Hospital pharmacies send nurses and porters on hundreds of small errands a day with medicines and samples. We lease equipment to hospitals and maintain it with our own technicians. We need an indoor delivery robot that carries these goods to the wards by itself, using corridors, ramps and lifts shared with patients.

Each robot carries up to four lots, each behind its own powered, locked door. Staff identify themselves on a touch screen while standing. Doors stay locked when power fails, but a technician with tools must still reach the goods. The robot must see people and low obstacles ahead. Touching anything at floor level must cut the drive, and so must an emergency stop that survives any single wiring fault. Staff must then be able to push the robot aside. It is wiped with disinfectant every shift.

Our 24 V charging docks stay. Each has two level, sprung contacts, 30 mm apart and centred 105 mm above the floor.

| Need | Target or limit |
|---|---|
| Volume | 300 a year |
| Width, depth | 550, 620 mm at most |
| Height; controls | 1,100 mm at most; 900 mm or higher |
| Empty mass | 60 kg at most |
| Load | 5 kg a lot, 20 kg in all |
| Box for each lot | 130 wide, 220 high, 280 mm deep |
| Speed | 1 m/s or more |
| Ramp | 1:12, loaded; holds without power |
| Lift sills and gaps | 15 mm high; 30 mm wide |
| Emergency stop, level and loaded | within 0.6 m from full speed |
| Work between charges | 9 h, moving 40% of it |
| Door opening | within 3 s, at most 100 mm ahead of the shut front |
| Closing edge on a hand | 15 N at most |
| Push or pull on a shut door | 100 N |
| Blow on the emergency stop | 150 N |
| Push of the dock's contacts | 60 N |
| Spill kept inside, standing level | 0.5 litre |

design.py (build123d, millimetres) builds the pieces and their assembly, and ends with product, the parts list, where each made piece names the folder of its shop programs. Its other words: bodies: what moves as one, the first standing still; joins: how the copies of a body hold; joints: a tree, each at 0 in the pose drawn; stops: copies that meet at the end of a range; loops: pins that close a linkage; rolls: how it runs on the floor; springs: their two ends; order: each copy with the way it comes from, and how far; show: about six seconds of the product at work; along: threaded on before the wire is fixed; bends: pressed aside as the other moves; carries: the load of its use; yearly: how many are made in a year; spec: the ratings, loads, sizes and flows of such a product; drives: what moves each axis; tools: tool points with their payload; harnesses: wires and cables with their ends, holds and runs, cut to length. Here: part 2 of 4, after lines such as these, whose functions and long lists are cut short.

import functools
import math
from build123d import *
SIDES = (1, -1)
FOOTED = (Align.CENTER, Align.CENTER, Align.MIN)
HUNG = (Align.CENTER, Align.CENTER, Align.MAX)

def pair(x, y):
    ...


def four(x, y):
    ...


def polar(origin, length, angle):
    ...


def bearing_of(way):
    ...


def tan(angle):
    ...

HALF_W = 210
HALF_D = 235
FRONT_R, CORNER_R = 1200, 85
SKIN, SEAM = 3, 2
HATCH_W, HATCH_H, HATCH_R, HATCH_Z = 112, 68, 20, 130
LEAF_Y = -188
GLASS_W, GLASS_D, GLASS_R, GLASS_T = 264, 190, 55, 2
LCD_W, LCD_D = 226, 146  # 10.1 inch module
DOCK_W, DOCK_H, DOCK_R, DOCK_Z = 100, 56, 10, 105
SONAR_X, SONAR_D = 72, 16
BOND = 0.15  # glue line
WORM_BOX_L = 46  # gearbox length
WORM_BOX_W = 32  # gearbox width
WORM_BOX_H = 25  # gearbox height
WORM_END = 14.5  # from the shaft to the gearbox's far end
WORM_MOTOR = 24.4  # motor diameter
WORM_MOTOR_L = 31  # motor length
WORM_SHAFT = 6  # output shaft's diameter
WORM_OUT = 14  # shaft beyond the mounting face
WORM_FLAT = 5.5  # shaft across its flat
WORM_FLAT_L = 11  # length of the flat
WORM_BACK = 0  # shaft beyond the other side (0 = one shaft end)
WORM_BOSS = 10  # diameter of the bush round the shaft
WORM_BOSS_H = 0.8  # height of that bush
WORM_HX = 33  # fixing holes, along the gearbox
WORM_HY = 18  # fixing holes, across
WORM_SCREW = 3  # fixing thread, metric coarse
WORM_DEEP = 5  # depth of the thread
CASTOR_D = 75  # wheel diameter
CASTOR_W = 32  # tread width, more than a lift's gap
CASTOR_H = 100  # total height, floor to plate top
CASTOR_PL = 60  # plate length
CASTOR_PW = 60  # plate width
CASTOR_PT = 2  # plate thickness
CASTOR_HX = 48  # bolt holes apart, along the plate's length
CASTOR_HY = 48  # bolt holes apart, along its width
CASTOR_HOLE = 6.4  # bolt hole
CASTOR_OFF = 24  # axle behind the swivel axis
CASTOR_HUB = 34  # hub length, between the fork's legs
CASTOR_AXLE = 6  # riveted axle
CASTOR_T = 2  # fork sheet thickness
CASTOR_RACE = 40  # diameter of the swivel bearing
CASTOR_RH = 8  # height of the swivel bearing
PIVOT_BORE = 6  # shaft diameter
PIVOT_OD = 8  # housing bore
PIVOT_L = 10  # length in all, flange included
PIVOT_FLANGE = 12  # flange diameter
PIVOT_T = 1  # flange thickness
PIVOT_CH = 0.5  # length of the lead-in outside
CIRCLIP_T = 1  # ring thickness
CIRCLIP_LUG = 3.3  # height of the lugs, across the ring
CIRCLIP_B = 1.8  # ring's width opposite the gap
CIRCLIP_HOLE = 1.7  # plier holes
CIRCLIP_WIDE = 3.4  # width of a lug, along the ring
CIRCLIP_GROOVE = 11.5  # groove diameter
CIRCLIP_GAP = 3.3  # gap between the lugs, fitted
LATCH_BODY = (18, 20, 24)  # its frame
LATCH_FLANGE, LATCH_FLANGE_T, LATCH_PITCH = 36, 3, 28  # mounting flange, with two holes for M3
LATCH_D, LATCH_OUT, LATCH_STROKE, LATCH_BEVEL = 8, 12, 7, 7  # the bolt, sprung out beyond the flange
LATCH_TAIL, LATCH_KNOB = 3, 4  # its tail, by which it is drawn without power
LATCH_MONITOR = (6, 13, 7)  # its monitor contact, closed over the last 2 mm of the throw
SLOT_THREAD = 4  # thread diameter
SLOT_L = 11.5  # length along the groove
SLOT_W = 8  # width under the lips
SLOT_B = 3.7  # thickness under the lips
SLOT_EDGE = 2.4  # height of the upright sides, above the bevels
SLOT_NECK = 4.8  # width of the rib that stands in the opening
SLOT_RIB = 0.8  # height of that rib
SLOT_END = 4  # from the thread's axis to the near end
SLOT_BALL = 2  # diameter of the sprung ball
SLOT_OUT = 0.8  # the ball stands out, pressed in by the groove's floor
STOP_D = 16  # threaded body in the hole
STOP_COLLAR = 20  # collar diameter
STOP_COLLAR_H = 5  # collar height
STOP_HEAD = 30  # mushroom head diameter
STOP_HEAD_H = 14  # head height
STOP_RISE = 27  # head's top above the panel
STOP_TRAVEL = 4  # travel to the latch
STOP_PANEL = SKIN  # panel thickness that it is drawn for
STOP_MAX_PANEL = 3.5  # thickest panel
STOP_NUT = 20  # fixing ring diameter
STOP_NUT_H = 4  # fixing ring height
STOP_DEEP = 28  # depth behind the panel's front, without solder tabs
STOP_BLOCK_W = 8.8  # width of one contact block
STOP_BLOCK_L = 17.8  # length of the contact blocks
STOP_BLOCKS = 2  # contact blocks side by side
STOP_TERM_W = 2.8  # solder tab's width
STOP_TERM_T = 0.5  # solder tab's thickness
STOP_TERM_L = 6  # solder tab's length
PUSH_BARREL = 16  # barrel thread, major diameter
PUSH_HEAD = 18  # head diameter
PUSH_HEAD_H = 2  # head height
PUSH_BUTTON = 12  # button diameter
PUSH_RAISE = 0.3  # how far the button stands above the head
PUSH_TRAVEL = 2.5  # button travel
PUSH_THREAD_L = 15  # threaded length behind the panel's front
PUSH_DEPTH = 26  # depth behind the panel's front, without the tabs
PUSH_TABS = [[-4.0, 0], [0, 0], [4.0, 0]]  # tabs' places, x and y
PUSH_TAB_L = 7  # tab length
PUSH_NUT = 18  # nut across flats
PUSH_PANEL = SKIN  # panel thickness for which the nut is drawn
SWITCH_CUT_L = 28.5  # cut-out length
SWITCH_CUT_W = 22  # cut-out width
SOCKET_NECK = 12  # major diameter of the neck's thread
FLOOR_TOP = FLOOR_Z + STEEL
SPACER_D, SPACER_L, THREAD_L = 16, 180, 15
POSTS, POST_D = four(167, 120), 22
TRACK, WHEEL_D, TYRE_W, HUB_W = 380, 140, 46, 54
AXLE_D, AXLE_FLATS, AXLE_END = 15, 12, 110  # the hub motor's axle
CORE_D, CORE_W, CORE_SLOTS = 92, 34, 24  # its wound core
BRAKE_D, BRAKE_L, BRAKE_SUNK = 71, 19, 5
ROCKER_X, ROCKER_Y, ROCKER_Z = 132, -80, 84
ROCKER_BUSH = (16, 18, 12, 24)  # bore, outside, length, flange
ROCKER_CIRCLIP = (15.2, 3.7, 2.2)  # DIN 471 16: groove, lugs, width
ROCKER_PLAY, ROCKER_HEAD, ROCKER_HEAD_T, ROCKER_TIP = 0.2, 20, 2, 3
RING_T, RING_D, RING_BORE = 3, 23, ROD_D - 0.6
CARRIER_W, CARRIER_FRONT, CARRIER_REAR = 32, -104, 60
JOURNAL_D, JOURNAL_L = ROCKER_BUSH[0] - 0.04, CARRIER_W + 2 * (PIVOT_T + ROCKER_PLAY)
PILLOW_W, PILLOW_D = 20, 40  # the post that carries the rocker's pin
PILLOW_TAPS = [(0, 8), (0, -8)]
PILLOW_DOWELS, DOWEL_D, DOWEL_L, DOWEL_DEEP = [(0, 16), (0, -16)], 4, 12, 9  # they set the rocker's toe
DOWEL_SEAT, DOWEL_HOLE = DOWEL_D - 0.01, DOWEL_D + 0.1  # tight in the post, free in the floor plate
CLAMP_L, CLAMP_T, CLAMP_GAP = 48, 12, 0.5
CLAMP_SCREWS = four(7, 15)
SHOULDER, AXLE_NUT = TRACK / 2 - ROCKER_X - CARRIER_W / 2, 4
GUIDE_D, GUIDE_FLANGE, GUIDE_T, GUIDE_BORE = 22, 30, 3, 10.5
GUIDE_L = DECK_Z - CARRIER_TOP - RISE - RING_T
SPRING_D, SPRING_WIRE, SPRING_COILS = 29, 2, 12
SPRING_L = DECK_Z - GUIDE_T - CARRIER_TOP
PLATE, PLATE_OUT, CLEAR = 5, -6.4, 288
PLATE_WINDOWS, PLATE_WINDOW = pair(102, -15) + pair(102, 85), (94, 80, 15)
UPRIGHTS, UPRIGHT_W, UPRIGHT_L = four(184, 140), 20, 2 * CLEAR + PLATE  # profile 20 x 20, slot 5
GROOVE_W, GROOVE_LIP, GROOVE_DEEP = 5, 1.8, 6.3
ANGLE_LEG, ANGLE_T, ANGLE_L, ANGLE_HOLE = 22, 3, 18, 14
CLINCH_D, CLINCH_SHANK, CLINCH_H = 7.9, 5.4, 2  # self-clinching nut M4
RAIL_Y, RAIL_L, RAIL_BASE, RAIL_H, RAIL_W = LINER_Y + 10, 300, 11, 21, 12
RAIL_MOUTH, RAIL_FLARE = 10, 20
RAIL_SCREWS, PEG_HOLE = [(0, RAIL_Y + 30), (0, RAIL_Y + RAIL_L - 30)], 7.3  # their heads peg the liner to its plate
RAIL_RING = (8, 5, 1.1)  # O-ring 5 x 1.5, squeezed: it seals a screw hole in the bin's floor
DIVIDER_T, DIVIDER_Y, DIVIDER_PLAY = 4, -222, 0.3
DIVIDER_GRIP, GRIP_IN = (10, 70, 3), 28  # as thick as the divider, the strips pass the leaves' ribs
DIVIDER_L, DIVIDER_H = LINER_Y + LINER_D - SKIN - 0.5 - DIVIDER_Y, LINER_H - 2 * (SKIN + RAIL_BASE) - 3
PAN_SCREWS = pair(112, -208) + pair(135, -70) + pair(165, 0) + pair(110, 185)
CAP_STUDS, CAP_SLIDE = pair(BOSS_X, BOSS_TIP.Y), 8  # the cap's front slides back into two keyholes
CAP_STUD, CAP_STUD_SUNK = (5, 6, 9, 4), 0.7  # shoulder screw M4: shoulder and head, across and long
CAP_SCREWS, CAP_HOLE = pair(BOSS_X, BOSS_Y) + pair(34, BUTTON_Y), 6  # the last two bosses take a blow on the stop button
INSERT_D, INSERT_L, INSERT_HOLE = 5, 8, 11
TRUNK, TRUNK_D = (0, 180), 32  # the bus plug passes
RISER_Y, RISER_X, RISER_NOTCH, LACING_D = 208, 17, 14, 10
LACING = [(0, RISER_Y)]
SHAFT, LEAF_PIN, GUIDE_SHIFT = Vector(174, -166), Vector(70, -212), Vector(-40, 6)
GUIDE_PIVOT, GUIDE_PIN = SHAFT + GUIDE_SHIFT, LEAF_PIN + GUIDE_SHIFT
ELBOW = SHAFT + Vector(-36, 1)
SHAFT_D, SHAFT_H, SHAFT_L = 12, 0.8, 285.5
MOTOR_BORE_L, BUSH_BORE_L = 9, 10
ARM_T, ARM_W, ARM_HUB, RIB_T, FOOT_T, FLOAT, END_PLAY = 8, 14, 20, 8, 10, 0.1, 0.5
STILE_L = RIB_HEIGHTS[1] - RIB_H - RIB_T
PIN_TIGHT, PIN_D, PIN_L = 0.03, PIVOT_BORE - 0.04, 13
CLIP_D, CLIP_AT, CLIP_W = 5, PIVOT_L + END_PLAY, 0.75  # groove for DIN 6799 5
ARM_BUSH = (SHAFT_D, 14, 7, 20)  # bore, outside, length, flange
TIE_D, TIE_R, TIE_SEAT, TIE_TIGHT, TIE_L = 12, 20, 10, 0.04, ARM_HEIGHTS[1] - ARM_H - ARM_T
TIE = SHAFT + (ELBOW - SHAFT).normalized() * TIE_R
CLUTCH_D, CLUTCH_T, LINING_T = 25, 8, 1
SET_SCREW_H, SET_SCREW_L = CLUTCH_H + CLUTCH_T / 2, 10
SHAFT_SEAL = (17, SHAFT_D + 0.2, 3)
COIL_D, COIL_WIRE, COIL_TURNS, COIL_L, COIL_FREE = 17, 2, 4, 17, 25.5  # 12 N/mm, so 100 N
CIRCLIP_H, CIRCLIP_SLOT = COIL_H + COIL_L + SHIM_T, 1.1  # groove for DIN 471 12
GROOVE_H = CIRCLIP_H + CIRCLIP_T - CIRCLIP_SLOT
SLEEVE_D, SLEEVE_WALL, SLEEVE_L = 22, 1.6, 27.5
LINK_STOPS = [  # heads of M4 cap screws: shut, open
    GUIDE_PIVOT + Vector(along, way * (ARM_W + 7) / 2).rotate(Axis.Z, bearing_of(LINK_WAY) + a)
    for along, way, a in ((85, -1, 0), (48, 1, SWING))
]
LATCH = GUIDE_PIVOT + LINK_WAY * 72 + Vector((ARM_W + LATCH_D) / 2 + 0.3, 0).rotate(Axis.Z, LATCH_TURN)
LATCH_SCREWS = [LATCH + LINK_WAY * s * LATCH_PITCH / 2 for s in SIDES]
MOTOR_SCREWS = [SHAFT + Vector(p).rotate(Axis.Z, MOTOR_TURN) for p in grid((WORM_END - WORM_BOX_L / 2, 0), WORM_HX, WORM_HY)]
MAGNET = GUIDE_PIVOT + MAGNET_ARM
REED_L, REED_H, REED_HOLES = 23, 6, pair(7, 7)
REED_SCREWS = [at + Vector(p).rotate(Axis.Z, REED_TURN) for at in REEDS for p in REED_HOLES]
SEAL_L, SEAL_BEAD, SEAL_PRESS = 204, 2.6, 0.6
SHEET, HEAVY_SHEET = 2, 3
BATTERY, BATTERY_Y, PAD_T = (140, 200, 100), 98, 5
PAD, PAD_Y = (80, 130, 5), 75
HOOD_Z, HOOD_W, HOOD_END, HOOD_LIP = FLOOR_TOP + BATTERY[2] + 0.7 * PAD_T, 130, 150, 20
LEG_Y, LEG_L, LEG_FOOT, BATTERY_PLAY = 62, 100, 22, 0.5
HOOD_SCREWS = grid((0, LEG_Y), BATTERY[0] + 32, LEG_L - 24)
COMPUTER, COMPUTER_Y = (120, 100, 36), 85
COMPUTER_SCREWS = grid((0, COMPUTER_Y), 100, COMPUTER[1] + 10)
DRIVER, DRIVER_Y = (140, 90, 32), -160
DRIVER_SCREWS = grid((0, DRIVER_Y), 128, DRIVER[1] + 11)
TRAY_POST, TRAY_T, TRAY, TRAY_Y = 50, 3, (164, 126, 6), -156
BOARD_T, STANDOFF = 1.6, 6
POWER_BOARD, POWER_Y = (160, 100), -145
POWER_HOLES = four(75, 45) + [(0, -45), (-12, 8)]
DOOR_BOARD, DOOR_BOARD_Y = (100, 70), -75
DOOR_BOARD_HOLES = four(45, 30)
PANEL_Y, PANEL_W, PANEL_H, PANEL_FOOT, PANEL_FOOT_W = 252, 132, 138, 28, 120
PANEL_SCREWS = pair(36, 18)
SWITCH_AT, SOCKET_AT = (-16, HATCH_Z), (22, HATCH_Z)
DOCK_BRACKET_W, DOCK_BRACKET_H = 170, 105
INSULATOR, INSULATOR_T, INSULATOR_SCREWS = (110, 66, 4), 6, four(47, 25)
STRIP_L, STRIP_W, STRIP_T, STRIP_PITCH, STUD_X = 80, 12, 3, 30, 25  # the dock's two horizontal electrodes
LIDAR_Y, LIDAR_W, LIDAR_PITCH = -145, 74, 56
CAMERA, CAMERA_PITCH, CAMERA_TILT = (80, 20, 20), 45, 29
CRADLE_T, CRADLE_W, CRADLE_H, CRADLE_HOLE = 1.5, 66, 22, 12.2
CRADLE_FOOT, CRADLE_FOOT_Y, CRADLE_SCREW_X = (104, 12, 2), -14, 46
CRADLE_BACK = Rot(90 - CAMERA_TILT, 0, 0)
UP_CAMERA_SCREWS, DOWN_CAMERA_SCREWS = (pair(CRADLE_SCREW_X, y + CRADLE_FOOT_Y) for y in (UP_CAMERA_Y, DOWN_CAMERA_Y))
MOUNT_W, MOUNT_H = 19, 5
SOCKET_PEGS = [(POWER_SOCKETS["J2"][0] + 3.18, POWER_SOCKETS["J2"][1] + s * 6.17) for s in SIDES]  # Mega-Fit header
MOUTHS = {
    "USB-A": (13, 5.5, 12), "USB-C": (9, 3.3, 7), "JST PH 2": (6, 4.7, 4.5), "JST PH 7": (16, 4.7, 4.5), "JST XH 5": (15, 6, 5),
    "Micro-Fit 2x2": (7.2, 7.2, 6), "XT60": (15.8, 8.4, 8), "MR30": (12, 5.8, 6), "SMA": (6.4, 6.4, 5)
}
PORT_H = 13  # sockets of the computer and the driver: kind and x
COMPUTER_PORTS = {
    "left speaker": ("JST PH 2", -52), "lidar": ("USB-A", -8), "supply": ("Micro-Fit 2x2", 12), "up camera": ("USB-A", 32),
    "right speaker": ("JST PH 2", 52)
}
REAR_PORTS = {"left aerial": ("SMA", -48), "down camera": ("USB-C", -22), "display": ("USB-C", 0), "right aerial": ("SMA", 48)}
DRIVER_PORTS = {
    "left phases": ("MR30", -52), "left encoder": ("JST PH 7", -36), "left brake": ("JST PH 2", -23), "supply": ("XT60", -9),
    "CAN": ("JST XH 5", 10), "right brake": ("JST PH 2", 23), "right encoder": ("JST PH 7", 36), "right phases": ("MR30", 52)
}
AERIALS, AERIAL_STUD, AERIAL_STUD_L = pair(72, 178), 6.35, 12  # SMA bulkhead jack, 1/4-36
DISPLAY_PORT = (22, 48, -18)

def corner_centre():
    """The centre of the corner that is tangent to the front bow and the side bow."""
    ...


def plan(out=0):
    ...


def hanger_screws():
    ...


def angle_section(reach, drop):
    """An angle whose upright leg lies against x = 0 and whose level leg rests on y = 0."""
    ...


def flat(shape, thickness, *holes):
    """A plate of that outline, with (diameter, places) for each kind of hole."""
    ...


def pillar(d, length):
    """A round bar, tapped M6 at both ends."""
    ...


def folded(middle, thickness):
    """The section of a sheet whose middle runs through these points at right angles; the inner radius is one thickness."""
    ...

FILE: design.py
def make_rocker_post():
    with BuildPart() as post:
        Box(PILLOW_W, PILLOW_D, SPACER_L, align=FOOTED)
        with Locations(Pos(0, 0, ROCKER_Z - FLOOR_TOP) * Rot(0, 90, 0)):
            Hole(ROCKER_BUSH[0] / 2)  # H7 for the pin
        chamfer(post.edges().filter_by(GeomType.CIRCLE).sort_by(Axis.X)[0], 0.5)
        with Locations(Pos(0, 0, SPACER_L), Rot(180, 0, 0)), Locations(*PILLOW_TAPS):
            CounterSinkHole(3, 3.2, THREAD_L, 90)
        with Locations(Rot(180, 0, 0)), Locations(*PILLOW_DOWELS):
            CounterSinkHole(DOWEL_SEAT / 2, DOWEL_D / 2 + 0.3, DOWEL_DEEP, 90)
    return post.part


def make_rocker_pin():
    """Its part below z = 0 is pressed into the post, up to the head."""
    with BuildPart() as pin:
        Cylinder(JOURNAL_D / 2, JOURNAL_L + CIRCLIP_SLOT + ROCKER_TIP, align=FOOTED)
        chamfer(pin.edges().sort_by(Axis.Z)[-1], 1)
        Cylinder((ROCKER_BUSH[0] + TIE_TIGHT) / 2, PILLOW_W, align=HUNG)
        with Locations((0, 0, -PILLOW_W)):
            Cylinder(ROCKER_HEAD / 2, ROCKER_HEAD_T, align=HUNG)
        with Locations((0, 0, JOURNAL_L)):
            Cylinder(JOURNAL_D, CIRCLIP_SLOT, align=FOOTED, mode=Mode.SUBTRACT)
            Cylinder(ROCKER_CIRCLIP[0] / 2, CIRCLIP_SLOT, align=FOOTED)
    return pin.part


def make_axle_cap():
    return flat(RectangleRounded(CARRIER_W - 0.5, CLAMP_L, 3), CLAMP_T, (6.6, CLAMP_SCREWS))


def make_spring_guide():
    """Seats the spring under the deck; its tube is the upper stop."""
    with BuildPart() as guide:
        Cylinder(GUIDE_D / 2, GUIDE_L, align=FOOTED)
        chamfer(guide.edges().sort_by(Axis.Z)[-1], 0.5)
        Cylinder(GUIDE_FLANGE / 2, GUIDE_T, align=FOOTED)
        Hole(GUIDE_BORE / 2)
    return guide.part


def tube(outer, bore, length):
    with BuildPart() as ring:
        Cylinder(outer / 2, length, align=FOOTED)
        Hole(bore / 2)
    return ring.part


def make_wheel_spring():
    return tube(SPRING_D, SPRING_D - 2 * SPRING_WIRE, SPRING_L)  # the room that its coils take


def make_stop_ring():
    return tube(RING_D, RING_BORE, RING_T)


def make_battery_hood():
    """A tunnel, open to the rear. It holds the battery down through a foam pad, and carries the computer."""
    top, foot = HEAVY_SHEET / 2, FLOOR_TOP + HEAVY_SHEET / 2 - HOOD_Z
    leg, lip = BATTERY[0] / 2 + BATTERY_PLAY + top, BATTERY_Y - BATTERY[1] / 2 - BATTERY_PLAY - top
    half = [(leg + LEG_FOOT, foot), (leg, foot), (leg, top)]
    with BuildPart() as hood:
        extrude(Plane.XZ.offset(-LEG_Y) * folded(half + [(-x, z) for x, z in half[::-1]], HEAVY_SHEET), amount=LEG_L / 2, both=True)
        extrude(Plane.YZ * folded([(lip, -HOOD_LIP), (lip, top), (HOOD_END, top)], HEAVY_SHEET), amount=HOOD_W / 2, both=True)
        with Locations(*HOOD_SCREWS):
            Hole(2.5)
        with Locations(*COMPUTER_SCREWS):
            Hole(1.5)
    return hood.part


def make_battery_pad():
    return flat(RectangleRounded(*PAD), PAD_T)


def power_screws():
    return [(x, POWER_Y + y) for x, y in POWER_HOLES]


def make_board_tray():
    return flat(Pos(0, TRAY_Y) * RectangleRounded(*TRAY), TRAY_T, (4.5, DRIVER_SCREWS), (3, power_screws()))


def make_camera_cradle():
    """A foot, and a back that leans by the camera's tilt."""
    lean, toe = 90 - CAMERA_TILT, CRADLE_FOOT_Y
    top, knee = polar((0, 0), CRADLE_H, lean), (-CRADLE_T * tan(lean / 2), CRADLE_T)
    with BuildPart() as cradle:
        with BuildSketch(Plane.YZ) as section:
            Polygon((toe, 0), (0, 0), top, polar(top, CRADLE_T, lean + 90), knee, (toe, CRADLE_T), align=None)
            for corner, radius in ((knee, CRADLE_T), ((0, 0), 2 * CRADLE_T)):
                fillet(section.vertices().sort_by_distance(corner)[0], radius)
        extrude(amount=CRADLE_W / 2, both=True)
        with BuildSketch():
            with Locations((0, CRADLE_FOOT_Y)):
                RectangleRounded(*CRADLE_FOOT)
        extrude(amount=CRADLE_T)
        with Locations(*pair(CRADLE_SCREW_X, CRADLE_FOOT_Y), *[CRADLE_BACK * Pos(p) for p in pair(CAMERA_PITCH / 2, CRADLE_HOLE)]):
            Hole(1.7, 2 * CRADLE_T)
    return cradle.part


def upright_panel(width, height, thickness, cut_outs, reach, lip=0):
    """An angle that stands on the floor plate: its outer face is z = 0, its y the height above the floor."""
    foot = FLOOR_TOP + thickness / 2
    middle = [(FLOOR_TOP + 40, thickness / 2), (foot, thickness / 2), (foot, reach)] + [(FLOOR_TOP + lip, reach)] * bool(lip)
    with BuildPart() as panel:
        extrude(Plane.YZ * folded(middle, thickness), amount=PANEL_FOOT_W / 2, both=True)
        with BuildSketch():
            with Locations((0, FLOOR_TOP + 25)):
                RectangleRounded(width, height - 25, 5, align=(Align.CENTER, Align.MIN))
        extrude(amount=thickness)
        extrude(cut_outs, amount=thickness, mode=Mode.SUBTRACT)
        with Locations(*[Pos(x, foot, z) * Rot(90, 0, 0) for x, z in PANEL_SCREWS]):
            Hole(2.25)
    return panel.part


def make_service_panel():
    with BuildSketch() as cut_outs:
        with Locations((-SWITCH_AT[0], HATCH_Z)):
            Rectangle(SWITCH_CUT_L, SWITCH_CUT_W)
        with Locations((-SOCKET_AT[0], HATCH_Z)):
            Circle(SOCKET_NECK / 2 + 0.1)
    return upright_panel(PANEL_W, PANEL_H, SHEET, cut_outs.sketch, PANEL_FOOT)


def make_dock_bracket():
    """The lip on its foot keeps the battery under the hood."""
    with BuildSketch() as cut_outs:
        with Locations((0, DOCK_Z)):
            RectangleRounded(2 * STUD_X + 24, STRIP_PITCH + 22, 6)
            with Locations(*INSULATOR_SCREWS):
                Circle(1.5)
            with Locations(*pair(SONAR_X, 0)):
                Circle(SONAR_D / 2 + 0.15)
    reach = PANEL_Y - BATTERY_Y - BATTERY[1] / 2 - BATTERY_PLAY - HEAVY_SHEET / 2
    return upright_panel(DOCK_BRACKET_W, DOCK_BRACKET_H, HEAVY_SHEET, cut_outs.sketch, reach, HOOD_LIP)


def make_contact_insulator():
    return flat(RectangleRounded(*INSULATOR), INSULATOR_T, (3.4, INSULATOR_SCREWS), (4.5, four(STUD_X, STRIP_PITCH / 2)))


def make_charge_strip():
    return flat(SlotOverall(STRIP_L, STRIP_W), STRIP_T, (4, pair(STUD_X, 0)))


# The cabinet's frame


def mirrored(spots):
    return [(s * p.X, p.Y) for s in SIDES for p in spots]


def angle_screws():
    return [(x, y - math.copysign(UPRIGHT_W / 2 + ANGLE_HOLE, y)) for x, y in UPRIGHTS]


def door_board_screws():
    return [(x, DOOR_BOARD_Y + y) for x, y in DOOR_BOARD_HOLES]


def cabinet_plate():
    with BuildSketch(mode=Mode.PRIVATE) as plate:
        add(plan(PLATE_OUT))
        with Locations(*PLATE_WINDOWS):
            RectangleRounded(*PLATE_WINDOW, mode=Mode.SUBTRACT)
        with Locations(*pair(RISER_X, RISER_Y + 20)):
            SlotCenterToCenter(40, RISER_NOTCH, 90, mode=Mode.SUBTRACT)  # the two rising cables are laid in from behind
    return plate.sketch


def drive_holes():
    """With its motor off, a door shaft sinks into the first of them, and comes free of its dowel."""
    return [
        (SHAFT_D + 1, mirrored([SHAFT])), (3.4, mirrored(MOTOR_SCREWS)), (PIVOT_OD, mirrored([GUIDE_PIVOT])),
        (3, mirrored(REED_SCREWS + LATCH_SCREWS) + door_board_screws()), (4, mirrored(LINK_STOPS)), (LATCH_D + 0.4, mirrored([LATCH])),
        (5.5, UPRIGHTS), (6.6, LACING), (PEG_HOLE, RAIL_SCREWS)
    ]


def make_bottom_plate():
    with BuildPart() as plate:
        add(flat(cabinet_plate(), PLATE, *drive_holes(), (4, PAN_SCREWS), (3, DOWN_CAMERA_SCREWS)))
        for d, head, spots in ((3.4, 6.72, mirrored(MOTOR_SCREWS)), (6.6, 13.44, POSTS)):
            with Locations(*[(x, y, PLATE) for x, y in spots]):
                CounterSinkHole(d / 2, head / 2, counter_sink_angle=90)
    return plate.part


def make_top_plate():
    """Underside up."""
    with BuildSketch() as blank:
        add(cabinet_plate())
        with Locations(*[(x, y - CAP_SLIDE) for x, y in CAP_STUDS]):  # keyholes
            Circle(CAP_STUD[2] / 2 + 0.75, mode=Mode.SUBTRACT)
            with Locations((0, CAP_SLIDE / 2 + 0.5)):
                SlotCenterToCenter(CAP_SLIDE + 1, CAP_STUD[0] + 0.8, 90, mode=Mode.SUBTRACT)
    with BuildPart() as plate:
        add(flat(blank.sketch, PLATE, *drive_holes(), (4, hanger_screws()), (5, CAP_SCREWS)))
        with Locations(*[(x, y, PLATE) for x, y in mirrored(MOTOR_SCREWS)]):
            CounterSinkHole(1.7, 3.36, counter_sink_angle=90)
    return plate.part


def make_middle_plate():
    with BuildSketch() as plate:
        add(cabinet_plate())
        with Locations(*[(x + math.copysign(10, x), y) for x, y in UPRIGHTS]):
            RectangleRounded(UPRIGHT_W + 21, UPRIGHT_W + 1, 2, mode=Mode.SUBTRACT)
    return flat(
        plate.sketch, PLATE, (PIVOT_BORE + 0.1, mirrored([SHAFT])), (PEG_HOLE, RAIL_SCREWS), (5.5, angle_screws()),
        (LACING_D + 1, LACING)
    )


def upright_section():
    face = UPRIGHT_W / 2
    half = [(face + 1, GROOVE_W / 2), (face - GROOVE_LIP, GROOVE_W / 2), (face - GROOVE_LIP, 5.8), (face - 3.1, 5.8), (face - GROOVE_DEEP, 2.6)]
    with BuildSketch(mode=Mode.PRIVATE) as section:
        RectangleRounded(UPRIGHT_W, UPRIGHT_W, 2)
        with PolarLocations(0, 4):
            Polygon(*half, *[(x, -y) for x, y in half[::-1]], align=None, mode=Mode.SUBTRACT)
        Circle(2.1, mode=Mode.SUBTRACT)  # core size of M5
    return section.sketch


def make_upright():
    with BuildPart() as upright:
        extrude(upright_section(), amount=UPRIGHT_L)
        with Locations((0, 0, 0), (0, 0, UPRIGHT_L)):
            Hole(2.5, THREAD_L)
    return upright.part


def make_lacing_bar():
    """The rising cables are tied to it."""
    return pillar(LACING_D, UPRIGHT_L)


def make_shelf_angle():
    with BuildPart() as angle:
        extrude(angle_section(ANGLE_LEG, ANGLE_LEG), amount=ANGLE_L / 2, both=True)
        with Locations(Pos(-ANGLE_HOLE, 0) * Rot(90, 0, 0)):
            Hole(CLINCH_SHANK / 2)
        with Locations(Pos(0, ANGLE_T - ANGLE_HOLE) * Rot(0, 90, 0)):
            Hole(2.25)
    return angle.part


def rail_section():
    with BuildSketch(mode=Mode.PRIVATE) as section:
        RectangleRounded(RAIL_W, RAIL_H, 0.5, align=(Align.CENTER, Align.MIN))
        with Locations((0, RAIL_BASE)):
            Rectangle(DIVIDER_T + 2 * DIVIDER_PLAY, RAIL_H, align=(Align.CENTER, Align.MIN), mode=Mode.SUBTRACT)
    return section.sketch


def make_divider_rail():
    gap = DIVIDER_T / 2 + DIVIDER_PLAY
    with BuildPart() as rail:
        extrude(rail_section(), amount=-RAIL_L)
        with BuildSketch(Plane.XZ.offset(-RAIL_H)):  # the mouth catches a divider that comes 3 mm aside
            Polygon(*pair(RAIL_MOUTH / 2, 0), *pair(-gap, -RAIL_FLARE), align=None)
        extrude(amount=RAIL_H - RAIL_BASE, mode=Mode.SUBTRACT)
        with Locations(*[Pos(x, 0, RAIL_Y - y) * Rot(90, 0, 0) for x, y in RAIL_SCREWS]):
            Hole(2)
            Cylinder(RAIL_RING[0] / 2, RAIL_RING[2], align=HUNG, mode=Mode.SUBTRACT)  # the ring's seat
    return rail.part


def make_divider():
    with BuildSketch() as divider:
        RectangleRounded(DIVIDER_L, DIVIDER_H, 12, align=Align.MIN)
    return flat(divider.sketch, DIVIDER_T)


def make_divider_grip():
    """Bonded to each face of the divider; a hole would let fingers through to the next lot."""
    return flat(RectangleRounded(*DIVIDER_GRIP), DIVIDER_T)


# The doors


def make_door_shaft():
    with BuildPart() as shaft:
        Cylinder(SHAFT_D / 2, SHAFT_L, align=FOOTED)  # bright bar, h9, as the bushes ask
        chamfer(shaft.edges().filter_by(GeomType.CIRCLE), 0.5)
        with Locations((0, 0, GROOVE_H - SHAFT_H)):
            Cylinder(SHAFT_D, CIRCLIP_SLOT, align=FOOTED, mode=Mode.SUBTRACT)
            Cylinder(CIRCLIP_GROOVE / 2, CIRCLIP_SLOT, align=FOOTED)
        with Locations(Rot(180, 0, 0)):
            CounterSinkHole(WORM_SHAFT / 2, WORM_SHAFT / 2 + 0.3, MOTOR_BORE_L, 90)  # H7 for the gear motor's 6 mm shaft
        with Locations((0, 0, SHAFT_L)):
            CounterSinkHole(PIVOT_OD / 2, PIVOT_OD / 2 + 0.3, BUSH_BORE_L, 90)
        with Locations(Pos(0, 0, SET_SCREW_H - SHAFT_H) * Rot(0, 90, 0)):
            Cylinder(2.05, SHAFT_D, align=FOOTED, mode=Mode.SUBTRACT)  # the clutch hub's set screw passes to the motor's flat
    return shaft.part


def bar(start, end, width):
    with BuildSketch(mode=Mode.PRIVATE) as slot:
        with Locations((start + end) / 2):
            SlotCenterToCenter((end - start).length, width, bearing_of(end - start))
    return slot.sketch


def make_clutch_hub():
    with BuildPart() as hub:
        Cylinder(CLUTCH_D / 2, CLUTCH_T, align=FOOTED)
        Hole(SHAFT_D / 2)
        chamfer(hub.edges().group_by(Axis.Z)[-1], 0.3)
        with Locations(Pos(0, 0, CLUTCH_T / 2) * Rot(0, 90, 0)):
            Cylinder(2, CLUTCH_D, align=FOOTED, mode=Mode.SUBTRACT)
    return hub.part


def make_clutch_lining():
    return tube(ARM_HUB + 2, SHAFT_D + 0.4, LINING_T)


def make_clutch_spring():
    return tube(COIL_D, COIL_D - 2 * COIL_WIRE, COIL_L)  # the room that its coils take


def make_shaft_seal():
    """Closed-cell foam, squeezed between the plate and the clutch hub."""
    return tube(*SHAFT_SEAL)


def make_door_arm():
    """Cranked, to pass the side shell's edge when the leaf is open."""
    with BuildSketch() as arm:
        add([bar(SHAFT, TIE, ARM_HUB), bar(TIE, ELBOW, ARM_W), bar(ELBOW, LEAF_PIN, ARM_W)])
    return flat(arm.sketch, ARM_T, (ARM_BUSH[1], [SHAFT]), (TIE_SEAT, [TIE]), (PIVOT_BORE, [LEAF_PIN]))


def make_tie_bar():
    """Pressed into both arms of a door, it keeps them in step."""
    with BuildPart() as tie_bar:
        Cylinder((TIE_SEAT + TIE_TIGHT) / 2, TIE_L + 2 * ARM_T)
        chamfer(tie_bar.edges().filter_by(GeomType.CIRCLE), 0.5)
        Cylinder(TIE_D / 2, TIE_L)
    return tie_bar.part


def make_spring_sleeve():
    """Covers the clutch spring."""
    return tube(SLEEVE_D, SLEEVE_D - 2 * SLEEVE_WALL, SLEEVE_L)


def make_guide_link():
    return flat(bar(GUIDE_PIVOT, GUIDE_PIN, ARM_W), ARM_T, (PIVOT_BORE, [GUIDE_PIVOT, GUIDE_PIN]), (6.1, [MAGNET]))


def make_pivot_pin():
    """Its part below z = 0 is pressed flush into an arm or link."""
    with BuildPart() as pin:
        Cylinder(PIN_D / 2, PIN_L, align=FOOTED)
        Cylinder((PIVOT_BORE + PIN_TIGHT) / 2, ARM_T, align=HUNG)
        rims = pin.edges().filter_by(GeomType.CIRCLE).sort_by(Axis.Z)
        chamfer([rims[0], rims[-1]], 0.4)
        with Locations((0, 0, CLIP_AT)):
            Cylinder(PIN_D, CLIP_W, align=FOOTED, mode=Mode.SUBTRACT)
            Cylinder(CLIP_D / 2, CLIP_W, align=FOOTED)
    return pin.part


def rib_outline(right, back):
    with BuildSketch(mode=Mode.PRIVATE) as rib:
        Polygon((8, -HALF_D), (right, -HALF_D), (right, back), (8, -195), align=None)
        fillet(rib.vertices().sort_by(Axis.Y)[-2:], 4)
        add(plan(-SKIN - BOND), mode=Mode.INTERSECT)
    return rib.sketch


def make_leaf_rib():
    return flat(rib_outline(165, -205), RIB_T, (PIVOT_OD, [LEAF_PIN, GUIDE_PIN]))


def make_rib_foot():
    """Brings the bush down to the guide link; a pin through the rib's hole sets it for bonding."""
    return flat(rib_outline(42, -197), FOOT_T, (PIVOT_OD, [GUIDE_PIN]))


def stile_section():
    left, right, back, wall = 8, 62, -221, 2
    with BuildSketch(mode=Mode.PRIVATE) as section:
        with Locations(((left + right) / 2, back - 15)):
            RectangleRounded(right - left, 30, 2 * wall)
            RectangleRounded(right - left - 2 * wall, 30 - 2 * wall, wall, mode=Mode.SUBTRACT)
        add(plan(-SKIN - BOND), mode=Mode.INTERSECT)
    return section.sketch


def make_leaf_stile():
    """Bonded to the leaf, it closes a box that stiffens the free edge."""
    with BuildPart() as stile:
        extrude(stile_section(), amount=STILE_L / 2, both=True)
    return stile.part


def seal_section():
    """Bonded inside the side shell's edge; the shut leaf presses the bead on its thin lip back."""
    c, tip = corner_centre(), LEAF_Y - 5
    bead_r = CORNER_R - SKIN + SEAL_PRESS - SEAL_BEAD / 2
    with BuildSketch(mode=Mode.PRIVATE) as section:
        add(plan(-SKIN - 0.05))
        with Locations((0, LEAF_Y + SEAM)):
            Rectangle(3 * HALF_W, HALF_D, align=(Align.CENTER, Align.MAX), mode=Mode.SUBTRACT)
        add(plan(-SKIN - 0.8))
        add(plan(-SKIN - 1.8), mode=Mode.SUBTRACT)
        with Locations((HALF_W, tip)):
            Rectangle(HALF_W, 18, align=(Align.CENTER, Align.MIN), mode=Mode.INTERSECT)
        with Locations((c.X + math.sqrt(bead_r ** 2 - (tip + c.Y) ** 2), tip)):
            Circle(SEAL_BEAD / 2)
    return section.sketch


def make_jamb_seal():
    with BuildPart() as seal:
        extrude(seal_section(), amount=SEAL_L / 2, both=True)
    return seal.part


# Bought parts


def make_screw(d, length, head):
    """ISO 4762 "cap", ISO 7380 "button", ISO 10642 "sunk" or ISO 4026 "set", each with its hexagon socket."""
    wide, high, key = {
        "cap": ({3: 5.5, 4: 7, 5: 8.5, 6: 10}[d], d, {3: 2.5}.get(d, d - 1)),
        "button": ({3: 5.7, 4: 7.6, 5: 9.5, 6: 10.5}[d], 0.55 * d, {6: 4}.get(d, d / 2 + 0.5)),
        "sunk": (2.24 * d, 0, {6: 4}.get(d, d / 2 + 0.5)), "set": (d, 0, d / 2)
    }[head]
    with BuildPart() as screw:
        Cylinder(d / 2, length, align=HUNG)
        chamfer(screw.edges().sort_by(Axis.Z)[0], 0.1 * d)
        if head == "sunk":
            Cone(d / 2, wide / 2, (wide - d) / 2, align=HUNG)
        elif high:
            Cylinder(wide / 2, high, align=FOOTED)
            fillet(screw.edges().sort_by(Axis.Z)[-1], 0.8 * high if head == "button" else 0.1 * d)
        with BuildSketch(Plane.XY.offset(high)):
            RegularPolygon(key / 2, 6, major_radius=False)
        extrude(amount=-0.38 * d, mode=Mode.SUBTRACT)
    return screw.part


def make_nut(d, flats, height, collar=0):
    with BuildPart() as nut:
        with BuildSketch():
            RegularPolygon(flats / 2, 6, major_radius=False)
        extrude(amount=height)
        Cylinder(0.46 * flats, height + collar, align=FOOTED)
        Hole(d / 2)
    return nut.part


def make_standoff(d, flats, length, stud, depth):
    with BuildPart() as standoff:
        with BuildSketch():
            RegularPolygon(flats / 2, 6, major_radius=False)
        extrude(amount=length)
        Cylinder(d / 2, stud, align=HUNG)
        with Locations((0, 0, length)):
            Hole(d / 2, depth)
    return standoff.part


def make_dowel(d, length):
    with BuildPart() as dowel:
        Cylinder(d / 2, length, align=FOOTED)
        chamfer(dowel.edges().filter_by(GeomType.CIRCLE), 0.3)
    return dowel.part


def make_insert():
    with BuildPart() as insert:
        Cylinder(INSERT_D / 2, INSERT_L, align=HUNG)
        Hole(2)
    return insert.part


def make_clinch_nut():
    with BuildPart() as nut:
        Cylinder(CLINCH_D / 2, CLINCH_H, align=FOOTED)
        Cylinder(CLINCH_SHANK / 2, 0.9, align=HUNG)
        Hole(2)
    return nut.part


def make_shoulder_screw(d, length, head, head_h):
    with BuildPart() as screw:
        Cylinder(2, INSERT_L, align=HUNG)
        Cylinder(d / 2, length, align=FOOTED)
        with Locations((0, 0, length)):
            Cylinder(head / 2, head_h, align=FOOTED)
        with BuildSketch(Plane.XY.offset(length + head_h)):
            RegularPolygon(1.25, 6, major_radius=False)
        extrude(amount=-2, mode=Mode.SUBTRACT)
    return screw.part


def make_e_clip():
    with BuildPart() as clip:
        with BuildSketch():
            Circle(5.5)
            Circle(CLIP_D / 2, mode=Mode.SUBTRACT)
            Rectangle(4.2, 6, align=(Align.CENTER, Align.MAX), mode=Mode.SUBTRACT)
        extrude(amount=0.7)
    return clip.part


def make_grommet(panel, hole=TRUNK_D, bore=TRUNK_D - 6):
    with BuildPart() as grommet:
        Cylinder(hole / 2 + 3, 2, align=FOOTED)
        Cylinder(hole / 2, panel, align=HUNG)
        with Locations((0, 0, -panel)):
            Cone(hole / 2 - 1, hole / 2 + 0.7, 3, align=HUNG)
        Hole(bore / 2)
        fillet(grommet.edges().group_by(Axis.Z)[-1], 1.2)
    return grommet.part


def make_edge_guard():
    """Lines a cable notch; the plate lies on z = 0."""
    with BuildPart() as guard:
        for width, z, high, mode in (
            (RISER_NOTCH + 4, -1, PLATE + 2, Mode.ADD), (RISER_NOTCH + 6, 0, PLATE, Mode.SUBTRACT), (RISER_NOTCH, 0, PLATE, Mode.ADD),
            (RISER_NOTCH - 2, -1, PLATE + 2, Mode.SUBTRACT)
        ):
            extrude(Pos(0, 0, z) * bar(Vector(0, 0), Vector(0, 30), width), amount=high, mode=mode)
        split(bisect_by=Plane.XZ.offset(-19))
    return guard.part


def make_tie_mount():
    with BuildPart() as mount:
        Box(MOUNT_W, MOUNT_W, 1.8, align=FOOTED)
        Box(9, 9, MOUNT_H, align=FOOTED)
        with Locations((0, 0, 1.8)):
            Box(10, 4.2, 1.8, align=FOOTED, mode=Mode.SUBTRACT)
            Box(4.2, 10, 1.8, align=FOOTED, mode=Mode.SUBTRACT)
    return mount.part


def make_hub_stator():
    """The wound core on its fixed axle, along z from the wheel's middle toward the chassis."""
    length = TRACK / 2 - AXLE_END
    with BuildPart() as stator:
        Cylinder(CORE_D / 2, CORE_W)
        with PolarLocations(CORE_D / 2, CORE_SLOTS):
            Box(24, 2, CORE_W, mode=Mode.SUBTRACT)
        Cylinder(10, SHOULDER, align=FOOTED)
        Cylinder(10, HUB_W / 2 - 5, align=HUNG)
        Cylinder(AXLE_D / 2, length, align=FOOTED)
        chamfer(stator.edges().sort_by(Axis.Z)[-1], 0.5)
        with Locations(*[(s * (AXLE_FLATS + 5) / 2, 0, SHOULDER) for s in SIDES]):
            Box(5, AXLE_D, length, align=FOOTED, mode=Mode.SUBTRACT)
    return stator.part


def make_hub_rotor():
    with BuildPart() as rotor:
        Cylinder(WHEEL_D / 2 - 15, HUB_W)
        chamfer(rotor.edges().filter_by(GeomType.CIRCLE), 3.5)
        Cylinder(CORE_D / 2 + 0.6, CORE_W + 2, mode=Mode.SUBTRACT)
        with Locations((0, 0, 4.9 - HUB_W / 2)):
            Cylinder(10.03, HUB_W, align=FOOTED, mode=Mode.SUBTRACT)
        with Locations((0, 0, HUB_W / 2)):
            Hole(BRAKE_D / 2 + 0.6, BRAKE_SUNK + 0.5)
            with PolarLocations(WHEEL_D / 2 - 25, 6):
                Hole(3.5, 2)  # the side cover's sunk screws
    return rotor.part

def make_hub_brake():
    """Fast on the axle. Its springs clamp a disc on the rotor's side cover until its coil is fed."""
    with BuildPart() as brake:
        with Locations((0, 0, HUB_W / 2 - BRAKE_SUNK)):
            Cylinder(BRAKE_D / 2, BRAKE_L, align=FOOTED)
        chamfer(brake.edges().sort_by(Axis.Z)[-1], 1)
        Hole(10)
    return brake.part


def make_hub_tyre():
    with BuildPart() as tyre:
        Cylinder(WHEEL_D / 2, TYRE_W)
        fillet(tyre.edges().filter_by(GeomType.CIRCLE), 8)
        with Locations(*[(0, 0, z) for z in (-12, -4, 4, 12)]):  # tread
            Cylinder(WHEEL_D, 2, mode=Mode.SUBTRACT)
            Cylinder(WHEEL_D / 2 - 2, 2)
        Hole(WHEEL_D / 2 - 15)
    return tyre.part


def make_battery():
    with BuildPart() as battery:
        Box(*BATTERY, align=FOOTED)
        fillet(battery.edges(), 4)
    return battery.part


def mouth(kind, spot, out, row=(1, 0, 0)):
    """The opening round a socket's row of contacts; the plug comes out that way."""
    wide, high, deep = MOUTHS[kind]
    with BuildPart(mode=Mode.PRIVATE) as opening:
        Box(wide, high, deep, align=HUNG)
        Box(wide - 2.4, 0.8, deep, align=HUNG, mode=Mode.SUBTRACT)
    return Plane(spot, row, out) * opening.part


def finned_case(size, screws, hole, sockets):
    """An aluminium case with cooling fins, on a base that has an ear at each end."""
    with BuildPart() as case:
        Box(*size, align=FOOTED)
        Box(size[0], size[1] + 20, SHEET, align=FOOTED)
        with Locations((0, 0, size[2])), GridLocations(8, 0, size[0] // 8 - 1, 1):
            Box(5, size[1], 10, mode=Mode.SUBTRACT)
        with Locations(*screws):
            Hole(hole / 2)
        add([mouth(kind, (x, face * size[1] / 2, PORT_H), (0, face, 0)) for kind, x, face in sockets], mode=Mode.SUBTRACT)
    return case.part


def make_computer():
    return finned_case(
        COMPUTER, [(x, y - COMPUTER_Y) for x, y in COMPUTER_SCREWS], 3.4,
        [(*port, -1) for port in COMPUTER_PORTS.values()] + [(*port, 1) for port in REAR_PORTS.values()]
    )


def make_servo_driver():
    return finned_case(DRIVER, [(x, y - DRIVER_Y) for x, y in DRIVER_SCREWS], 4.5, [(*port, 1) for port in DRIVER_PORTS.values()])


def make_lidar():
    with BuildPart() as lidar:
        Box(LIDAR_W, LIDAR_W, 18, align=FOOTED)
        fillet(lidar.edges().filter_by(Axis.Z), 12)
        Cylinder(LIDAR_W / 2 - 4, 41, align=FOOTED)  # the scanner turns inside this window
        fillet(lidar.edges().sort_by(Axis.Z)[-1], 3)
        with GridLocations(LIDAR_PITCH, LIDAR_PITCH, 2, 2):
            Hole(1.5, 6)
        add(mouth("USB-C", (0, 0, 0), (0, 0, -1)), mode=Mode.SUBTRACT)
    return lidar.part


def make_depth_camera():
    """Lying on its back."""
    with BuildPart() as camera:
        Box(*CAMERA, align=FOOTED)
        fillet(camera.edges().filter_by(Axis.Z), 7)
        with Locations(*[(x, 0, CAMERA[2]) for x in (-25, -8, 25)]):
            Hole(4.5, 1)  # two lenses and the projector
        with Locations(*pair(CAMERA_PITCH / 2, 0)):
            Hole(1.5, 6)
        add(mouth("USB-C", (CAMERA[0] / 2, 0, CAMERA[2] / 2), (1, 0, 0), (0, 0, 1)), mode=Mode.SUBTRACT)
    return camera.part


def make_latch_body():
    with BuildPart() as body:
        Box(*LATCH_BODY, align=HUNG)
        Box(LATCH_BODY[0], LATCH_FLANGE, LATCH_FLANGE_T, align=HUNG)
        with Locations((-LATCH_BODY[0] / 2, 0, -LATCH_BODY[2])):
            Box(*LATCH_MONITOR, align=(Align.MAX, Align.CENTER, Align.MIN))
        Hole(LATCH_D / 2 + 0.05, LATCH_BODY[2] - 4)
        Hole(LATCH_TAIL / 2 + 0.05)
        with Locations(*[(0, s * LATCH_PITCH / 2) for s in SIDES]):
            Hole(1.7)
    return body.part


def make_latch_bolt():
    """A link that is pushed shut rides over the bevel."""
    with BuildPart() as bolt:
        with Locations((0, 0, LATCH_OUT)):
            Cylinder(LATCH_D / 2, LATCH_OUT + LATCH_BODY[2] - 4 - LATCH_STROKE, align=HUNG)
        split(bisect_by=Plane((LATCH_D / 2, 0, LATCH_OUT - LATCH_BEVEL), z_dir=(-1, 0, -1)))
        Cylinder(LATCH_TAIL / 2, LATCH_BODY[2], align=HUNG)
        with Locations((0, 0, -LATCH_BODY[2])):
            Cylinder(LATCH_D / 2, LATCH_KNOB, align=HUNG)
    return bolt.part


def make_screen_glass():
    with BuildPart() as glass:
        with BuildSketch():
            RectangleRounded(GLASS_W, GLASS_D, GLASS_R)
        extrude(amount=BOND - GLASS_T)
        chamfer(glass.edges().group_by(Axis.Z)[-1], 0.5)
        with Locations((LCD_W / 2 + 5, -25)):
            Hole(5, 0.5)  # touch key
    return glass.part


def make_display():
    with BuildPart() as display:
        with BuildSketch(Plane.XY.offset(BOND - GLASS_T)):
            RectangleRounded(LCD_W, LCD_D, 10)
        extrude(amount=-6)
        with Locations((0, 20, -GLASS_T - 5)):
            Box(110, 70, 11, align=HUNG)  # its controller
        add(mouth("USB-C", DISPLAY_PORT, (0, 0, -1)), mode=Mode.SUBTRACT)
    return display.part


def make_sonar():
    with BuildPart() as sonar:
        Cylinder(SONAR_D / 2 + 1, 10, align=FOOTED)
        chamfer(sonar.edges().sort_by(Axis.Z)[-1], 1)
        Cylinder(SONAR_D / 2, 16, align=HUNG)
    return sonar.part


def make_aerial():
    with BuildPart() as aerial:
        Cone(6, 4.5, 36, align=FOOTED)
        fillet(aerial.edges().sort_by(Axis.Z)[-1], 3)
        Cylinder(AERIAL_STUD / 2, AERIAL_STUD_L, align=HUNG)
    return aerial.part


def make_reed_switch():
    with BuildPart() as reed:
        with Locations((0, 3.5)):
            Box(REED_L, 14, REED_H, align=FOOTED)
        fillet(reed.edges().filter_by(Axis.Z), 2)
        with Locations(*REED_HOLES):
            Hole(1.65)
    return reed.part


def make_power_board():
    return flat(RectangleRounded(*POWER_BOARD, 3), BOARD_T, (3.2, POWER_HOLES), (3, SOCKET_PEGS))


def make_door_board():
    return flat(RectangleRounded(*DOOR_BOARD, 3), BOARD_T, (3.2, DOOR_BOARD_HOLES))


def make_worm_gearbox():
    mid = WORM_END - WORM_BOX_L / 2
    with BuildPart() as gearbox:
        with Locations((mid, 0, -WORM_BOX_H / 2)):
            Box(WORM_BOX_L, WORM_BOX_W, WORM_BOX_H)
        fillet(gearbox.edges().filter_by(Axis.Z), 3)
        with BuildSketch(Plane.XY.offset(-2)):
            with Locations((mid, 0)):
                RectangleRounded(WORM_BOX_L, WORM_BOX_W, 3)
                RectangleRounded(WORM_BOX_L - 0.8, WORM_BOX_W - 0.8, 2.6, mode=Mode.SUBTRACT)
        extrude(amount=-0.4, mode=Mode.SUBTRACT)  # the joint under the cover plate
        with Locations((0, 0, WORM_BOSS_H / 2)):
            Cylinder(WORM_BOSS / 2, WORM_BOSS_H)
        with Locations((0, 0, -WORM_BOX_H / 2)):
            Cylinder(WORM_SHAFT / 2 + 0.05, 2 * WORM_BOX_H, mode=Mode.SUBTRACT)
        with Locations(*[(mid + x * WORM_HX / 2, y * WORM_HY / 2, -WORM_DEEP / 2) for x in (-1, 1) for y in (-1, 1)]):
            Cylinder(WORM_SCREW / 2, WORM_DEEP, mode=Mode.SUBTRACT)
    return gearbox.part


def make_worm_motor():
    back = WORM_END - WORM_BOX_L - WORM_MOTOR_L
    with BuildPart() as motor:
        with Locations(Location((back + WORM_MOTOR_L / 2, 0, -WORM_BOX_H / 2), (0, 90, 0))):
            Cylinder(WORM_MOTOR / 2, WORM_MOTOR_L)
        fillet(motor.faces().sort_by(Axis.X)[0].edges(), 1.5)
        with Locations(Location((back - 1.2, 0, -WORM_BOX_H / 2), (0, 90, 0))):
            Cylinder(WORM_MOTOR * 0.2, 2.4)  # the rear bearing
    return motor.part


def make_worm_tags():
    back = WORM_END - WORM_BOX_L - WORM_MOTOR_L
    with BuildPart() as tags:
        with Locations((back - 4, WORM_MOTOR * 0.33, -WORM_BOX_H / 2), (back - 4, -WORM_MOTOR * 0.33, -WORM_BOX_H / 2)):
            Box(8, 0.5, 2.8)
            Cylinder(0.6, 3, rotation=(90, 0, 0), mode=Mode.SUBTRACT)
    return tags.part


def make_worm_shaft():
    with BuildPart() as shaft:
        with Locations((0, 0, (WORM_OUT - WORM_BOX_H - WORM_BACK) / 2)):
            Cylinder(WORM_SHAFT / 2, WORM_OUT + WORM_BOX_H + WORM_BACK)
        chamfer(shaft.edges().filter_by(GeomType.CIRCLE), 0.4)
        with Locations((WORM_FLAT, 0, WORM_OUT - WORM_FLAT_L / 2)):
            Box(WORM_SHAFT, WORM_SHAFT, WORM_FLAT_L, mode=Mode.SUBTRACT)
        if WORM_BACK:
            with Locations((WORM_FLAT, 0, WORM_FLAT_L / 2 - WORM_BOX_H - WORM_BACK)):
                Box(WORM_SHAFT, WORM_SHAFT, WORM_FLAT_L, mode=Mode.SUBTRACT)
    return shaft.part


def make_castor_plate():
    with BuildPart() as plate:
        with Locations((0, 0, -CASTOR_PT / 2)):
            Box(CASTOR_PL, CASTOR_PW, CASTOR_PT)
        fillet(plate.edges().filter_by(Axis.Z), 2.5 * CASTOR_PT)
        with GridLocations(CASTOR_HX, CASTOR_HY, 2, 2):
            Hole(CASTOR_HOLE / 2)
        with Locations((0, 0, -CASTOR_PT)):  # upper ball race
            Cone(0.36 * CASTOR_RACE, 0.46 * CASTOR_RACE, 0.45 * CASTOR_RH, rotation=(180, 0, 0), align=(Align.CENTER, Align.CENTER, Align.MIN))
        floor = CASTOR_PT + CASTOR_RH + CASTOR_T
        with Locations((0, 0, -(floor + CASTOR_PT) / 2 - 0.2)):  # king pin, riveted under the fork
            Cylinder(CASTOR_AXLE / 2 + 1, floor + 0.4 - CASTOR_PT)
        with Locations((0, 0, -floor - 0.2)):
            Cone(0.8 * CASTOR_AXLE + 1, 0.6 * CASTOR_AXLE, 0.3 * CASTOR_AXLE, rotation=(180, 0, 0), align=(Align.CENTER, Align.CENTER, Align.MIN))
        Cylinder(0.8 * CASTOR_AXLE, CASTOR_PT, mode=Mode.SUBTRACT)  # the pin's head lies sunk in the plate
    return plate.part


def make_castor_fork():
    top, axle = -CASTOR_PT - CASTOR_RH, CASTOR_D / 2 - CASTOR_H
    with BuildPart() as fork:
        with BuildSketch(Plane.YZ):  # bent sheet: a crown and two legs
            with Locations((0, top - CASTOR_H)):
                RectangleRounded(CASTOR_HUB + 2 * CASTOR_T, 2 * CASTOR_H, 2.5 * CASTOR_T)
                RectangleRounded(CASTOR_HUB, 2 * CASTOR_H - 2 * CASTOR_T, 1.5 * CASTOR_T, mode=Mode.SUBTRACT)
        extrude(amount=2 * CASTOR_D, both=True)
        with BuildSketch(Plane.XZ):  # outline from the side
            with Locations((-CASTOR_OFF, axle)):
                Circle(1.3 * CASTOR_AXLE)
            with Locations((0, top - CASTOR_RH / 2)):
                Rectangle(CASTOR_RACE, CASTOR_RH)
            make_hull()
        extrude(amount=CASTOR_D, both=True, mode=Mode.INTERSECT)
        with Locations((0, 0, top)):  # lower ball race
            Cone(CASTOR_RACE / 2, 0.46 * CASTOR_RACE, 0.5 * CASTOR_RH, align=(Align.CENTER, Align.CENTER, Align.MIN))
        with Locations((0, 0, top)):
            Cylinder(CASTOR_AXLE / 2 + 1.1, 3 * CASTOR_RH, mode=Mode.SUBTRACT)
        with Locations(Location((-CASTOR_OFF, 0, axle), (90, 0, 0))):
            Cylinder(CASTOR_AXLE / 2, CASTOR_HUB + 2 * CASTOR_T)
        for side in (-1, 1):  # flat rivet heads, which a key to the plate's bolts passes
            with BuildSketch(Plane((-CASTOR_OFF, side * (CASTOR_HUB / 2 + CASTOR_T), axle), (1, 0, 0), (0, side, 0))):
                Circle(0.8 * CASTOR_AXLE)
            extrude(amount=0.35 * CASTOR_AXLE)
    return fork.part


def make_castor_wheel():
    with BuildPart() as wheel:
        with Locations(Location((-CASTOR_OFF, 0, CASTOR_D / 2 - CASTOR_H), (90, 0, 0))):
            Cylinder(CASTOR_D / 2, CASTOR_W)
        fillet(wheel.edges().filter_by(GeomType.CIRCLE), 0.16 * CASTOR_W)
        for side in (-1, 1):
            with Locations(Location((-CASTOR_OFF, side * CASTOR_W / 2, CASTOR_D / 2 - CASTOR_H), (90, 0, 0))):
                Cylinder(0.38 * CASTOR_D, 0.06 * CASTOR_W, mode=Mode.SUBTRACT)  # the rim lies in from the tread
                Cylinder(0.33 * CASTOR_D, 0.6 * CASTOR_W, mode=Mode.SUBTRACT)
        with Locations(Location((-CASTOR_OFF, 0, CASTOR_D / 2 - CASTOR_H), (90, 0, 0))):
            Cylinder(0.9 * CASTOR_AXLE + 2, CASTOR_HUB - 0.4)
            Cylinder(CASTOR_AXLE / 2 + 0.1, 2 * CASTOR_HUB, mode=Mode.SUBTRACT)
    return wheel.part


def make_pivot_bush(bore=PIVOT_BORE, outside=PIVOT_OD, length=PIVOT_L, flange=PIVOT_FLANGE):
    with BuildPart() as bush:
        Cylinder(outside / 2, length - PIVOT_T, align=HUNG)
        chamfer(bush.edges().sort_by(Axis.Z)[0], PIVOT_CH, PIVOT_CH * tan(30), reference=bush.faces().filter_by(GeomType.CYLINDER)[0])
        Cylinder(flange / 2, PIVOT_T, align=FOOTED)
        Hole(bore / 2)
        rims = bush.edges().filter_by(GeomType.CIRCLE)
        chamfer(rims.group_by(Axis.Z)[-1].sort_by(SortBy.RADIUS)[0], 0.3 * PIVOT_T)
        fillet(rims.group_by(Axis.Z)[-1].sort_by(SortBy.RADIUS)[-1], 0.2 * PIVOT_T)
    return bush.part


def make_circlip(groove=CIRCLIP_GROOVE, lug=CIRCLIP_LUG, width=CIRCLIP_B):
    inner = groove / 2  # it sits on the groove's floor
    across = CIRCLIP_GAP / 2 + CIRCLIP_WIDE / 2  # from the middle to a plier hole
    with BuildPart() as ring:
        with BuildSketch() as blank:
            with Locations((0, 0.2 * width)):
                Circle(inner + 0.8 * width)  # off centre: the ring thins towards its lugs
            with Locations(*pair(across, -0.6 * inner)):
                Rectangle(CIRCLIP_WIDE, inner + lug, align=(Align.CENTER, Align.MAX))
            Circle(inner + lug, mode=Mode.INTERSECT)
            Circle(inner, mode=Mode.SUBTRACT)
            Rectangle(CIRCLIP_GAP, inner + 2 * lug, align=(Align.CENTER, Align.MAX), mode=Mode.SUBTRACT)
            fillet(blank.vertices(), 0.15 * width)
            with Locations(*pair(across, -math.sqrt((inner + lug - CIRCLIP_HOLE) ** 2 - across ** 2))):
                Circle(CIRCLIP_HOLE / 2, mode=Mode.SUBTRACT)  # for the pliers
        extrude(amount=CIRCLIP_T)
    return ring.part


def make_slot_nut():
    low = SLOT_W / 2 - (SLOT_B - SLOT_EDGE)  # half the width of the underside, between 45 degree bevels
    with BuildPart() as nut:
        with BuildSketch(Plane.YZ.offset(-SLOT_END)):
            with BuildLine():
                Polyline((-SLOT_W / 2, 0), (-SLOT_W / 2, -SLOT_EDGE), (-low, -SLOT_B), (low, -SLOT_B), (SLOT_W / 2, -SLOT_EDGE), (SLOT_W / 2, 0),
                         (SLOT_NECK / 2, 0), (SLOT_NECK / 2, SLOT_RIB), (-SLOT_NECK / 2, SLOT_RIB), (-SLOT_NECK / 2, 0), close=True)
            make_face()
        extrude(amount=SLOT_L)
        with Locations((SLOT_L - SLOT_END - SLOT_BALL / 2 - 0.6, 0, SLOT_BALL / 2 - SLOT_B - SLOT_OUT)):
            Sphere(SLOT_BALL / 2)  # the sprung ball, which presses on the groove's floor
        Cylinder(SLOT_THREAD / 2, 4 * SLOT_B, mode=Mode.SUBTRACT)
    return nut.part


def make_stop_body():
    with BuildPart() as body:
        Cylinder(STOP_COLLAR / 2, STOP_COLLAR_H, align=(Align.CENTER, Align.CENTER, Align.MIN))
        fillet(body.edges().group_by(Axis.Z)[-1], 1.2)
        Cylinder(STOP_D / 2, STOP_MAX_PANEL + STOP_NUT_H + 2, rotation=(180, 0, 0), align=(Align.CENTER, Align.CENTER, Align.MIN))
        with Locations((0, 0, STOP_COLLAR_H)):
            Cylinder(0.41 * STOP_D + 0.15, 2 * STOP_TRAVEL + 2, mode=Mode.SUBTRACT)  # the head's stem slides here
    return body.part


def make_stop_head():
    with BuildPart() as head:
        with Locations((0, 0, STOP_RISE - STOP_HEAD_H / 2)):
            Cylinder(STOP_HEAD / 2, STOP_HEAD_H)
        fillet(head.edges().group_by(Axis.Z)[-1], 0.5 * STOP_HEAD_H)
        fillet(head.edges().group_by(Axis.Z)[0], 1.5)
        with Locations((0, 0, STOP_COLLAR_H - 0.8)):
            Cylinder(0.41 * STOP_D, STOP_RISE - STOP_COLLAR_H - 2, align=(Align.CENTER, Align.CENTER, Align.MIN))
        with BuildSketch(Plane.XY.offset(STOP_RISE)):  # arrows that show the way to turn
            for a in (0, 120, 240):
                SlotArc(CenterArc((0, 0), 0.19 * STOP_HEAD, a, 60), 0.035 * STOP_HEAD)
                with Locations(Location((0.19 * STOP_HEAD * math.cos(math.radians(a)), 0.19 * STOP_HEAD * math.sin(math.radians(a)), 0), (0, 0, a + 30))):
                    RegularPolygon(0.07 * STOP_HEAD, 3)
        extrude(amount=-0.7, mode=Mode.SUBTRACT)
    return head.part


def make_stop_nut():
    with BuildPart() as nut:
        with Locations((0, 0, -STOP_PANEL - STOP_NUT_H / 2)):
            Cylinder(STOP_NUT / 2, STOP_NUT_H)
            with PolarLocations(STOP_NUT / 2, 12):
                Cylinder(0.05 * STOP_NUT, STOP_NUT_H, mode=Mode.SUBTRACT)
            Cylinder(STOP_D / 2, STOP_NUT_H, mode=Mode.SUBTRACT)
    return nut.part


def make_stop_contacts():
    top = -STOP_MAX_PANEL - STOP_NUT_H - 2
    with BuildPart() as contacts:
        with Locations((0, 0, top - 3)):
            Box(STOP_COLLAR, STOP_COLLAR, 6)  # coupling on the body's end
        fillet(contacts.edges().filter_by(Axis.Z), 2)
        with Locations((0, 0, (top - 6 - STOP_DEEP) / 2)):
            with GridLocations(STOP_BLOCK_W, 0, STOP_BLOCKS, 1):
                Box(STOP_BLOCK_W - 0.3, STOP_BLOCK_L, STOP_DEEP + top - 6)
        with Locations((0, 0, -STOP_DEEP - STOP_TERM_L / 2)):
            with GridLocations(STOP_BLOCK_W, STOP_BLOCK_L - 1.6 * STOP_TERM_W, STOP_BLOCKS, 2):
                Box(STOP_TERM_W, STOP_TERM_T, STOP_TERM_L)
    return contacts.part


def make_push_body():
    with BuildPart() as body:
        with Locations((0, 0, PUSH_HEAD_H / 2)):
            Cylinder(PUSH_HEAD / 2, PUSH_HEAD_H)
        chamfer(body.edges().sort_by(Axis.Z)[-1], 0.8)
        with Locations((0, 0, -PUSH_THREAD_L / 2)):
            Cylinder(PUSH_BARREL / 2, PUSH_THREAD_L)
        with Locations((0, 0, -PUSH_DEPTH / 2)):
            Cylinder(PUSH_BARREL / 2 - 1, PUSH_DEPTH)  # plastic switch block
        with Locations(*[(x, y, -PUSH_DEPTH - PUSH_TAB_L / 2) for x, y in PUSH_TABS]):
            Box(0.5, 2.2 if PUSH_BARREL < 14 else 2.8, PUSH_TAB_L)
        with Locations(*[Location((x, y, -PUSH_DEPTH - PUSH_TAB_L + 2), (0, 90, 0)) for x, y in PUSH_TABS]):
            Cylinder(0.6, 1, mode=Mode.SUBTRACT)
        with Locations((0, 0, PUSH_HEAD_H - 2.6 - PUSH_TRAVEL)):
            Cylinder(PUSH_BUTTON / 2 + 0.1, 9, align=(Align.CENTER, Align.CENTER, Align.MIN), mode=Mode.SUBTRACT)
    return body.part


def make_push_button():
    with BuildPart() as button:
        with Locations((0, 0, PUSH_HEAD_H - 2.5)):
            Cylinder(PUSH_BUTTON / 2, 2.5 + PUSH_RAISE, align=(Align.CENTER, Align.CENTER, Align.MIN))
        fillet(button.edges().sort_by(Axis.Z)[-1], 0.25)
    return button.part


def make_push_nut():
    with BuildPart() as nut:
        with BuildSketch(Plane.XY.offset(-PUSH_PANEL)):
            RegularPolygon(PUSH_NUT / 2, 6, major_radius=False)
            Circle(PUSH_BARREL / 2 + 0.04, mode=Mode.SUBTRACT)
        extrude(amount=-3)
    return nut.part
